We supply spares to dealers in farm machinery, for wheel hubs and small gearboxes already in the field. We need a single-row tapered roller bearing, sold as two separable halves and used in opposed pairs that a nut sets.

1. **Fit.** Bore 33.338 mm (+0.013/0) and outside 68.262 mm (+0.025/0). Inner ring 22.225 mm wide and outer ring 17.462 mm, each within 0.1 mm. Seated width, back face to back face, 22.225 to 22.425 mm.
2. **Corners and room.** It must clear fillets of 0.8 mm on the shaft and 1.5 mm in the housing. Beyond the outer ring's shoulder the housing is open 1.5 mm deep, inside 56 mm diameter.
3. **Working life.** 10 kN radial and 8 kN thrust together at 200 rpm. Nine in ten must last 8,000 hours.
4. **Shock.** A single thrust of 75 kN, without dents that spoil the running.
5. **Speed and heat.** Gearboxes run at up to 3,000 rpm in grease. Lasting temperature is -20 to 100 °C. The machine has its own seals.
6. **Handling.** The inner half must hold together in a mechanic's hand. The outer ring must lift off without tools.
7. **Storage.** No rust after a year boxed in a dry store.
8. **Volume and cost.** 200,000 a year, at a making cost of 20 dollars or less.
9. **Maker.** A bearing works. Its lathe tools cannot reach in behind a wide shoulder.

# The design

## What the hub asks of the rollers

The seats fix a radial space of (68.262 - 33.338)/2 = 17.5 mm for two rings and a roller. Two load cases size what goes in it.

- **Running:** 8,000 h at 200 rpm is 96 million turns, under 10 kN radial and 8 kN thrust.
- **Shock:** 75 kN of thrust, shared by all the rollers.

Thrust is 0.8 of the radial load, so the raceway angle matters as much as roller size. I settle angle and roller count first, then the cage.

## Angle, count and cage

With a cup raceway at angle a, the equivalent running load is P = 0.4 x radial + 0.4 cot a x thrust. Basic life is (C/P)^(10/3) million turns, where C is the running rating.

| Choice | Option | Result at the brief's limits |
|---|---|---|
| Cup angle | 14° | P = 16.8 kN; at C = 56 kN, about 4,600 h: too short |
| | **20°** | P = 12.8 kN; about 11,400 h |
| | 28° | With the same thin edge, the cup's throat falls to 22.9 mm radius. A 6.6 mm roller just inside it leaves the cone only about 1 mm of wall outside the 16.7 mm bore radius |
| Rollers | 15 | C = 49 kN; about 7,300 h: too short |
| | **18** | C = 56 kN; punched cage bars about 2.2 mm wide at their narrowest |
| | 21 | Bars only 1.0 mm wide, less than the 1.2 mm sheet |
| Cage | None | The rollers fall off when the cup is lifted away |
| | Turned from tube | About 270 g of tube for a cage under 20 g; loses on cost |
| | **Pressed sheet** | A disc of some 50 g, about a fifth of the tube, and its bars can be bent in to close it |

The ratings follow the standard formulas, for rollers of 7.40 mm mean diameter on 14.9 mm of raceway:

- Running: 1.1 x 88 x (14.9 cos 20°)^(7/9) x 18^(3/4) x 7.40^(29/27) = 56.5 kN; I use 56.
- At rest: 44 x (1 - 0.136) x 18 x 14.9 x 7.40 x cos 20° = 71 kN.

## One apex for every rolling face

At 3,000 rpm the rollers must not scrub. Cup raceway (20°), cone raceway (15°) and roller sides therefore all taper to one point on the axis, 93.2 mm above the cone's back face. That makes the roller a frustum of 2.5° half angle, 16.5 mm long.

Under 75 kN each roller carries 75,000/(18 sin 20°) = 12.2 kN. On the cone this gives about 3.0 GPa of line pressure over 14.9 mm, against the 4.0 GPa usually allowed at rest.

A straight roller would press hardest at the raceway's edges. The roller's side therefore falls away by 0.04 mm over its last 4 mm at each end. At the raceway's edges the drop is 0.02 to 0.03 mm, about the elastic approach at this load.

## The rib that takes the squeeze

The two raceways differ by 5°, so they squeeze each roller toward its large end with 2 x 12.2 kN x sin 2.5° = 1.06 kN. A large rib on the cone, 54 mm in diameter, takes this force and keeps the roller straight.

It is the only loaded sliding contact. At 3,000 rpm it slides at about 2 m/s, so I make the roller's end a sphere of 80 mm radius and hone both faces.

The rib's face slopes at 15.8°. At exactly 15° the sphere would touch at 24.6 mm radius, over the grinding undercut, which ends at 25.0 mm. At 15.8° it touches at 25.7 mm, on the land.

Under the undercut the rib is 3.16 mm thick. Each roller has 8.5 mm of rib, and its force acts 1.41 mm out from the thinnest place. Bending is 1,063 x 1.41 x 6/(8.5 x 3.16²) = 106 MPa, before the root radius of 0.5 mm concentrates it.

## Keeping the inner half in one piece

The cage bars lie outside the circle of roller centres. Their inner edges are coined to 24° flanks, 0.12 mm clear of the rollers' straight sides. A loose roller can therefore lift only 0.12/sin 24° = 0.30 mm. The circle inside the rollers' small ends then grows from 39.9 to 40.5 mm.

A small rib of 41.4 mm on the cone is larger than that, so rollers and cage stay on. It would also stop them going on, so the cage is made with its bars standing 0.6 mm out at the small end, and they are pressed back after fitting.

The closed cage clears the cone by 0.95 mm and the cup by about 1.2 mm.

## Materials and routes at 200,000 a year

| Piece | Count | Material | Route | What the route asks |
|---|---|---|---|---|
| Cone | 1 | 100Cr6, 61 HRC | Hot forge, anneal, turn, grind undercut, harden, grind, hone | Relief grooves where the wheel runs out |
| Cup | 1 | 100Cr6, 61 HRC | Hot forge, anneal, turn, harden, grind, hone | No knife edge at the thin face |
| Roller | 18 | 100Cr6, 61 HRC | Cold head, tumble, harden, grind, hone, sort | Rounded edges; the taper serves as die draft |
| Cage | 1 | DC01 sheet, 1.2 mm | Blank, draw, punch windows, coin, tumble | One thickness; a rounded shoulder |

Cost decides the forging. A solid blank for the cup, 70 mm in diameter and 19 mm long, weighs 574 g, and the finished cup about 137 g. Cold heading wastes little on 3.6 million rollers a year.

The lathe cannot reach behind the large rib, so a formed wheel grinds the undercut while the cone is soft. Tempering at 170 °C leaves room above the 100 °C duty. All pieces get a film of oil. Nothing is bought in.

## Order of assembly

1. Take 18 rollers from one 0.002 mm diameter group.
2. Load them into the spread cage from inside, small ends toward the flange.
3. Enter the cone through the cage's large end. The rollers swing out and the small rib passes.
4. Press the bars back, and check that every roller turns and none comes out.
5. Seat the cup, spin, and gauge width and run-out. Then oil and box both halves.

## Check against the brief

| Need | Verdict |
|---|---|
| 1. Fit | Met: bore and outside carry the asked bands, ring widths are held to 0.05 mm. Seated width is 22.325 mm, within 0.014 (cup) + 0.014 (cone) + 0.015 (rollers) + 0.005 (rib) = 0.048 mm |
| 2. Corners and room | Met: ring edges of 1.3 mm at the shaft and 2 mm at the housing. The cage stands 0.48 mm past the cup, about 0.8 mm with its float |
| 3. Working life | Not yet shown: basic life is about 11,400 h, without grease film and dirt. Their ISO 281 factor must be at least 8,000/11,400 = 0.70, and is to be worked out for the hub's grease before release |
| 4. Shock | Met by calculation: the rating at rest equals 117 kN of thrust. Rib strength at the undercut is to be tested |
| 5. Speed and heat | To be tested, above all heating at the large rib |
| 6. Handling | Met: the small rib holds by 0.9 mm on diameter, still about 0.4 mm with the rollers tilted and play and rib size at their limits, and the cup lifts off freely |
| 7. Storage | To be tested |
| 8. Volume and cost | Routes suit the volume; not costed |
| 9. Maker | Met: the undercut is ground, not turned |

These weak spots remain:

- The undercut is the rib's most stressed place. I estimate that its small radius roughly doubles the 106 MPa. The wheel's form is dressed as straight bevels, which may leave steps of up to 0.1 mm there. This stays open: the wheel must be dressed to the drawn 0.5 mm radius before the rib is tested.
- How far coining thickens the cage's bars inward is an estimate, which the first tool has to prove.
- Closing the cage is a cold bend that needs its own ribbed die and a check on every piece.
- The bearing takes thrust one way only, and depends on its opposed partner for the other.

design.py (build123d, millimetres) builds the pieces and their assembly, and ends with product, the parts list, where each made piece names the folder of its shop programs. Its other words: bodies: what moves as one, the first standing still; joints: a tree, each at 0 in the pose drawn; loose: taken away before the rest moves; couples: gears, screws, belts and cables; order: each copy with the way it comes from, and how far; show: about six seconds of the product at work; set: formed after fitting; beside: lies by the product; part_of: the larger machine; yearly: how many are made in a year; spec: the ratings, loads, sizes and flows of such a product; turn: leaves its place by turning; aside: pushed off its place meanwhile; tolerances: datums, sizes and fits that matter, by piece.

FILE: design.py
"""Single-row tapered roller bearing, inch series: the cone assembly, and its cup beside it."""
from math import cos, radians, sin, tan

from build123d import *


# Standard faces, inch series (ABMA 19.2, class 4), and how far over its size each may be
BORE, BORE_BAND = 33.338, 0.013  # 1 5/16 in shaft seat
OUTSIDE, OUTSIDE_BAND = 68.262, 0.025  # 2 11/16 in housing seat
WIDTH, STAND_BAND = 22.225, 0.2  # 7/8 in: the cone, and the seated bearing
CUP_WIDTH = 17.462  # 11/16 in
WIDTH_BAND = 0.05  # of each ring, each way
STAND = WIDTH + STAND_BAND / 2  # seated, from back face to back face

# Both raceways and all rollers taper to one apex on the axis; angles are to that axis
CUP_ANGLE = 20
CONE_ANGLE = 15
CUP_THROAT = 51.6  # the raceway's diameter in the plane of the cup's back face
APEX = STAND + CUP_THROAT / 2 / tan(radians(CUP_ANGLE))
ROLLER_TILT = (CUP_ANGLE + CONE_ANGLE) / 2
ROLLER_TAPER = (CUP_ANGLE - CONE_ANGLE) / 2

# Edges of the rings
HOUSING_RADIUS = 2  # once ground, still clears a housing fillet of 1.5
SHAFT_RADIUS = 1.3  # once ground, still clears a shaft fillet of 0.8
BORE_EDGE = 0.9
CUP_EDGE = 0.8
EDGE = 0.3

# Rollers; on 14.9 of raceway between the reliefs they rate 56 kN running (ISO 281) and 71 kN at rest (ISO 76)
ROLLERS = 18
ROLLER_LENGTH = 16.5
LARGE_END = 93  # from the apex
SMALL_END = LARGE_END - ROLLER_LENGTH
ROLLER_EDGE = 0.5
CROWN, CROWN_RUN = 0.04, 4  # the side falls away in an arc toward each end, which takes the load off the raceways' edges
END_SPHERE = 80  # radius of the large end, which runs on the large rib
DIMPLE_RADIUS, DIMPLE_DEPTH = 5, 0.3

# Cone
FRONT_FACE = 40.6
SMALL_RIB, SMALL_RIB_EDGE = 41.5, 0.2  # keeps the caged rollers on
SMALL_RIB_AT = SMALL_END - 0.5  # clear of the rollers' small ends
LARGE_RIB = 54
RIB_ANGLE = 15.8  # of the ribs' faces; the rollers' ends touch the large one in the middle of its land
LARGE_RELIEF, SMALL_RELIEF, RELIEF_RADIUS = 1.1, 1, 0.5  # grooves where the raceway's wheel runs out
UNDERCUT, UNDERCUT_ANGLE = 0.9, 45  # the large groove runs on into its rib, for the rib's wheel and for oil

# Cage
SHEET = 1.2
CAGE_ANGLE = 19.1  # its outside, which also points at the apex
CAGE_TOP, CAGE_RIM = 22.8, 2.3
CAGE_HOLE = 42.8
CAGE_SHOULDER = 1.8
WINDOW_FOOT, WINDOW_HEAD = 4.75, 21.1  # 0.2 clear of a roller's ends
WINDOW_WIDE, WINDOW_NARROW = 7.5, 6.1
FLANK_ANGLE = 24  # coined on the bars' inner edges, where they touch the rollers
SIDE_PLAY = 0.12  # of a roller between the flanks, each way
COIN_BITE = 0.4  # of the coining wedges into the large ring's inner edge
SWELL_FOOT, SWELL_HEAD = 0.1, 0.3  # the metal that the wedges move thickens the bars inward
SPREAD = 0.6  # how far the bars' small ends stand out until the cage is closed
ROLLER_LIFT = 0.85  # how far the small rib swings the rollers' small ends out as it passes; the spread cage has room for 1.15

# Running faces
RACEWAY_BAND, ROLLER_BAND = 0.01, 0.005  # each way on the diameter; with the rib's place they move the stand 0.05 at most
RIB_BAND = 0.02  # of the large rib's place, each way
TAPER_BAND = 0.002  # of the diameter at one end of a raceway or roller against that at its other end
ROLLER_GROUP = 0.002  # the rollers of one bearing come from one sorted group of this width
HONED = 0.1  # Ra of raceways, large rib and rollers

# Places
CUP_AT = (68, -81)
FIRST_ROLLER = -93
PITCH = 360 / ROLLERS


def ray(angle, distance):
    """(r, z) at a distance from the apex, on a line at that angle to the axis."""
    return distance * sin(radians(angle)), APEX - distance * cos(radians(angle))


def radius_at(angle, z):
    return (APEX - z) * tan(radians(angle))


def on_rib(distance, r):
    """(r, z) on a rib's face, which meets the raceway at that distance from the apex."""
    root_r, root_z = ray(CONE_ANGLE, distance)
    return r, root_z + (r - root_r) * tan(radians(RIB_ANGLE))


def roller_radius(z):
    """At a height above the roller's large end."""
    return (LARGE_END - z) * tan(radians(ROLLER_TAPER))


def roller_side(z):
    """(r, z) on the crowned side."""
    into_run = max(0, abs(z - ROLLER_LENGTH / 2) - ROLLER_LENGTH / 2 + CROWN_RUN)
    return roller_radius(z) - CROWN * (into_run / CROWN_RUN) ** 2, z


def roller_place(angle):
    r, z = ray(ROLLER_TILT, LARGE_END)
    return Rot(0, 0, angle) * Pos(r, 0, z) * Rot(0, -ROLLER_TILT, 0)


RACEWAY_FOOT = ray(CONE_ANGLE, LARGE_END - LARGE_RELIEF)
RACEWAY_TOP = ray(CONE_ANGLE, SMALL_RIB_AT + SMALL_RELIEF)
RIB_FOOT = on_rib(LARGE_END, ray(CONE_ANGLE, LARGE_END)[0] + UNDERCUT)

# Half sections, corner by corner: r, z, radius
CUP_SECTION = {
    "throat": (CUP_THROAT / 2, 0, CUP_EDGE),
    "back": (OUTSIDE / 2, 0, HOUSING_RADIUS),
    "front": (OUTSIDE / 2, CUP_WIDTH, CUP_EDGE),
    "mouth": (radius_at(CUP_ANGLE, STAND - CUP_WIDTH), CUP_WIDTH, EDGE),
}
CONE_SECTION = {
    "bore back": (BORE / 2, 0, SHAFT_RADIUS),
    "back": (LARGE_RIB / 2, 0, EDGE),
    "large rib": (*on_rib(LARGE_END, LARGE_RIB / 2), EDGE),
    "rib foot": (*RIB_FOOT, 0),
    "large root": (RACEWAY_FOOT[0], RIB_FOOT[1] - (RIB_FOOT[0] - RACEWAY_FOOT[0]) * tan(radians(UNDERCUT_ANGLE)), RELIEF_RADIUS),
    "raceway foot": (*RACEWAY_FOOT, 0),
    "raceway top": (*RACEWAY_TOP, 0),
    "small root": (*on_rib(SMALL_RIB_AT, ray(CONE_ANGLE, SMALL_RIB_AT - SMALL_RELIEF)[0]), RELIEF_RADIUS),
    "small rib": (*on_rib(SMALL_RIB_AT, SMALL_RIB / 2), SMALL_RIB_EDGE),
    "front": (FRONT_FACE / 2, WIDTH, EDGE),
    "bore front": (BORE / 2, WIDTH, BORE_EDGE),
}


def make_ring(corners):
    """A half section with rounded corners, revolved about z."""
    with BuildPart() as ring:
        with BuildSketch(Plane.XZ) as section:
            Polygon(*[(r, z) for r, z, _ in corners], align=None)
            for r, z, radius in corners:
                if radius:
                    fillet(section.vertices().sort_by_distance((r, z, 0))[0], radius)
        revolve(axis=Axis.Z)
    return ring.part


def make_cup():
    return make_ring(CUP_SECTION.values())


def make_cone():
    return make_ring(CONE_SECTION.values())


def make_roller():
    with BuildPart() as roller:
        with BuildSketch(Plane.XZ) as section:
            with BuildLine():
                large = ThreePointArc([roller_side(k * CROWN_RUN / 2) for k in range(3)])
                small = ThreePointArc([roller_side(ROLLER_LENGTH - k * CROWN_RUN / 2) for k in range(3)])
                Line(large @ 1, small @ 1)
                Polyline(large @ 0, (0, 0), (0, ROLLER_LENGTH), small @ 0)
            make_face()
            with Locations((0, END_SPHERE)):
                Circle(END_SPHERE, mode=Mode.INTERSECT)
            side = section.vertices().filter_by(lambda v: v.X > 1).sort_by(Axis.Y)
            fillet([side[0], side[-1]], ROLLER_EDGE)
            with Locations((0, DIMPLE_DEPTH - DIMPLE_RADIUS)):
                Circle(DIMPLE_RADIUS, mode=Mode.SUBTRACT)
        revolve(axis=Axis.Z)
    return roller.part


def bow(z, spread):
    """How far the spread cage's wall stands out at a height, and how much wider that makes each half of a window."""
    out = spread * (z - CAGE_RIM) / (WINDOW_HEAD - CAGE_RIM)
    return out, out * tan(radians(PITCH / 2))


def cage_wall(z, depth=0, spread=0):
    """(r, z) in the cage's wall, at a depth under its outside."""
    return radius_at(CAGE_ANGLE, z) - depth / cos(radians(CAGE_ANGLE)) + bow(z, spread)[0], z


def dish_section(spread=0):
    """The spread unbends the shoulder, which lowers the flange; the hole and the rim keep their size."""
    top, shoulder = CAGE_TOP - spread / 3, CAGE_SHOULDER + spread / tan(radians(45 - CAGE_ANGLE / 2))
    return {
        "inner rim": (*cage_wall(CAGE_RIM, SHEET), 0),
        "rim": (*cage_wall(CAGE_RIM), 0),
        "shoulder": (*cage_wall(top, 0, spread), shoulder),
        "hole": (CAGE_HOLE / 2, top, 0),
        "inner hole": (CAGE_HOLE / 2, top - SHEET, 0),
        "inner shoulder": (*cage_wall(top - SHEET, SHEET, spread), shoulder - SHEET),
    }


def window_outline(spread=0):
    """(y, z), as punched."""
    side = [(width / 2 + bow(z, spread)[1], z) for width, z in ((WINDOW_WIDE, WINDOW_FOOT), (WINDOW_NARROW, WINDOW_HEAD))]
    return [*side, *[(-y, z) for y, z in reversed(side)]]


def flank(along, out, spread):
    """(x, y) on a coined flank, at a height along the roller and a distance outside its axis."""
    angle = radians(FLANK_ANGLE)
    lift, wider = bow(ray(ROLLER_TILT, LARGE_END - along)[1], spread)
    return out + lift, (roller_radius(along) + SIDE_PLAY) / cos(angle) - out * tan(angle) + wider


def coin_reach(spread=0):
    """The radius over the coining wedges, which enter along the axis through the large ring."""
    return cage_wall(WINDOW_FOOT, SHEET, spread)[0] + COIN_BITE


def coining_wedge(spread=0):
    """Its two sides are the flanks of one window."""
    with BuildPart() as wedge:
        for along in (-2 * SHEET, ROLLER_LENGTH + SHEET):
            with BuildSketch(Plane(roller_place(0)).offset(along)):
                side = [flank(along, out, spread) for out in (-SHEET / 4, 2 * SHEET)]
                Polygon(*[(x, -y) for x, y in side], *reversed(side), align=None)
        loft(ruled=True)
        Cylinder(coin_reach(spread), 2 * WINDOW_HEAD, rotation=(0, 0, 180), mode=Mode.INTERSECT)
    return wedge.part


def make_cage(spread=0):
    with BuildPart() as window:
        add(coining_wedge(spread))
        with BuildSketch(Plane.YZ):  # the punch
            Polygon(*window_outline(spread), align=None)
        extrude(amount=OUTSIDE / 2)
    with BuildPart() as cage:
        add(make_ring(dish_section(spread).values()))
        swell = ((WINDOW_FOOT, SWELL_FOOT), (WINDOW_FOOT, -SHEET / 2), (WINDOW_HEAD, -SHEET / 2), (WINDOW_HEAD, SWELL_HEAD))
        add(make_ring([(*cage_wall(z, SHEET + depth, spread), 0) for z, depth in swell]))  # the windows leave it on the bars only
        with PolarLocations(0, ROLLERS):
            add(window.part, mode=Mode.SUBTRACT)
    return cage.part


PLACES = {f"Roller-{k + 1}": roller_place(FIRST_ROLLER + k * PITCH) for k in range(ROLLERS)}

if __name__ == "__main__":
    roller = make_roller()
    assembly = Compound(children=[
        Location() * make_cone(),  # Cone-1
        Rot(0, 0, FIRST_ROLLER) * make_cage(),  # Cage-1
        *[place * roller for place in PLACES.values()],  # Roller
        Pos(*CUP_AT) * make_cup(),  # Cup-1
    ])

SPIN = sin(radians(CONE_ANGLE)) / sin(radians(ROLLER_TAPER))  # turns of a roller in its window, as the cage goes once round the cone
THRUST = 117000  # newtons along the axis that match the rating at rest
LIFT = 30  # of the cup, to turn it over onto the rollers
RACEWAY = {"size": [-RACEWAY_BAND, RACEWAY_BAND], "taper": TAPER_BAND, "roundness": 0.003, "run-out": 0.015, "ra": HONED}
ROLLING = {"drive": "spin Roller-1", "friction": True, "planet": True}

product = {
    "name": "Tapered roller bearing",
    "yearly": 200000,
    "part_of": "wheel hub",
    "pieces": {
        "Cone": {"folder": "cone", "material": "bearing steel 100Cr6", "finish": "steel"},
        "Cup": {"folder": "cup", "material": "bearing steel 100Cr6", "finish": "steel"},
        "Roller": {"folder": "roller", "material": "bearing steel 100Cr6", "finish": "polished steel"},
        "Cage": {"folder": "cage", "material": "steel DC01", "finish": "oiled steel", "set": True},
    },
    "beside": ["Cup-1"],
    "bodies": {"cone": ["Cone-1"], "cage": ["Cage-1"], "cup": ["Cup-1"], **{name.lower(): [name] for name in PLACES}},
    "joints": [
        {"name": "orbit", "type": "hinge", "on": "cone", "moves": "cage", "at": [0, 0, WIDTH / 2], "axis": [0, 0, 1]},
        # The rollers have no pins: each floats in its window, between the raceway and the ribs
        *[{"name": f"spin {name}", "type": "hinge", "on": "cage", "moves": name.lower(),
           "at": (place * Pos(0, 0, ROLLER_LENGTH / 2)).position, "axis": place.z_axis.direction} for name, place in PLACES.items()],
        # Nothing guides the cup: a hand lifts it, turns it over and seats it on the rollers, back face at STAND
        {"name": "seat", "type": "turn-slide", "on": "cone", "moves": "cup", "loose": True,
         "at": [CUP_AT[0] / 2, CUP_AT[1] / 2, STAND / 2], "axis": [0, 0, 1], "about": Vector(CUP_AT[1], -CUP_AT[0]).normalized(),
         "range": {"slide": [0, LIFT], "turn": [0, 180]}},
    ],
    "couples": [
        {"follows": "orbit", "ratio": 1 / SPIN, "between": ["Roller-1", "Cone-1"], **ROLLING},
        *[{"follows": f"spin {name}", "ratio": 1, "between": [name, "Cone-1"], **ROLLING} for name in list(PLACES)[1:]],
    ],
    # The rollers go into the spread cage from inside, the cone's small rib passes them, and the cage is closed.
    "order": [
        {"put": ["Cage-1"]},
        *[{"put": [name], "from": -place.x_axis.direction, "travel": 10} for name, place in PLACES.items()],
        {"put": ["Cone-1"], "from": [0, 0, -1], "travel": 30,
         "aside": {name: place.x_axis.direction * ROLLER_LIFT for name, place in PLACES.items()}},
        {"put": ["Cup-1"], "from": [0, 0, 1], "travel": 30},
    ],
    "show": [
        {"move": {"spin Roller-1": 120 * SPIN}, "seconds": 2.5, "steady": True},
        {"move": {"seat.slide": LIFT}, "seconds": 0.5},
        {"move": {"seat.turn": 180}, "seconds": 1},
        {"move": {"seat.slide": 0.1}, "seconds": 0.7},  # a hub's end play
        {"move": {"spin Roller-1": 200 * SPIN}, "seconds": 1.6, "steady": True},
    ],
    # What is gauged is conical or spherical; it is compared with a master, half way along, from the datums
    "tolerances": {
        "Cone": {"general": "ISO 2768-fH", "datums": [[FRONT_FACE / 2, 0, 0], [BORE / 2, 0, WIDTH / 2]],
                 "features": [{"at": [BORE / 2, 0, WIDTH / 2], "size": [0, BORE_BAND], "ra": 0.8},
                              {"at": [(BORE + FRONT_FACE) / 4, 0, WIDTH], "place": WIDTH_BAND}],
                 "gauged": {"raceway": RACEWAY, "large rib": {"place": RIB_BAND, "degrees": 0.1, "run-out": 0.005, "ra": HONED},
                            "small rib": {"size": [-0.1, 0.1]}}},
        "Cup": {"general": "ISO 2768-fH", "datums": [[(CUP_THROAT + OUTSIDE) / 4, 0, 0], [OUTSIDE / 2, 0, CUP_WIDTH / 2]],
                "features": [{"at": [OUTSIDE / 2, 0, CUP_WIDTH / 2], "size": [0, OUTSIDE_BAND], "ra": 0.8},
                             {"at": [OUTSIDE / 2 - CUP_EDGE - EDGE, 0, CUP_WIDTH], "place": WIDTH_BAND}],
                "gauged": {"raceway": RACEWAY}},
        "Roller": {"general": "ISO 2768-fH",
                   "gauged": {"side": {"size": [-ROLLER_BAND, ROLLER_BAND], "in one bearing": ROLLER_GROUP, "taper": TAPER_BAND,
                                       "roundness": 0.0012, "crown": [-0.005, 0.005], "ra": HONED},
                              "large end": {"run-out": 0.004, "ra": HONED}}},
        "Cage": {"general": "ISO 2768-mK", "gauged": {"flanks, once closed": {"side play": [SIDE_PLAY - 0.05, SIDE_PLAY + 0.05]}}},
    },
    "spec": {"grams": 380, "rpm": 5500, "celsius": [-30, 120],
             "loads": [{"on": "Cone-1", "newtons": THRUST, "way": [0, 0, -1]}]},  # it comes through cup and rollers
}
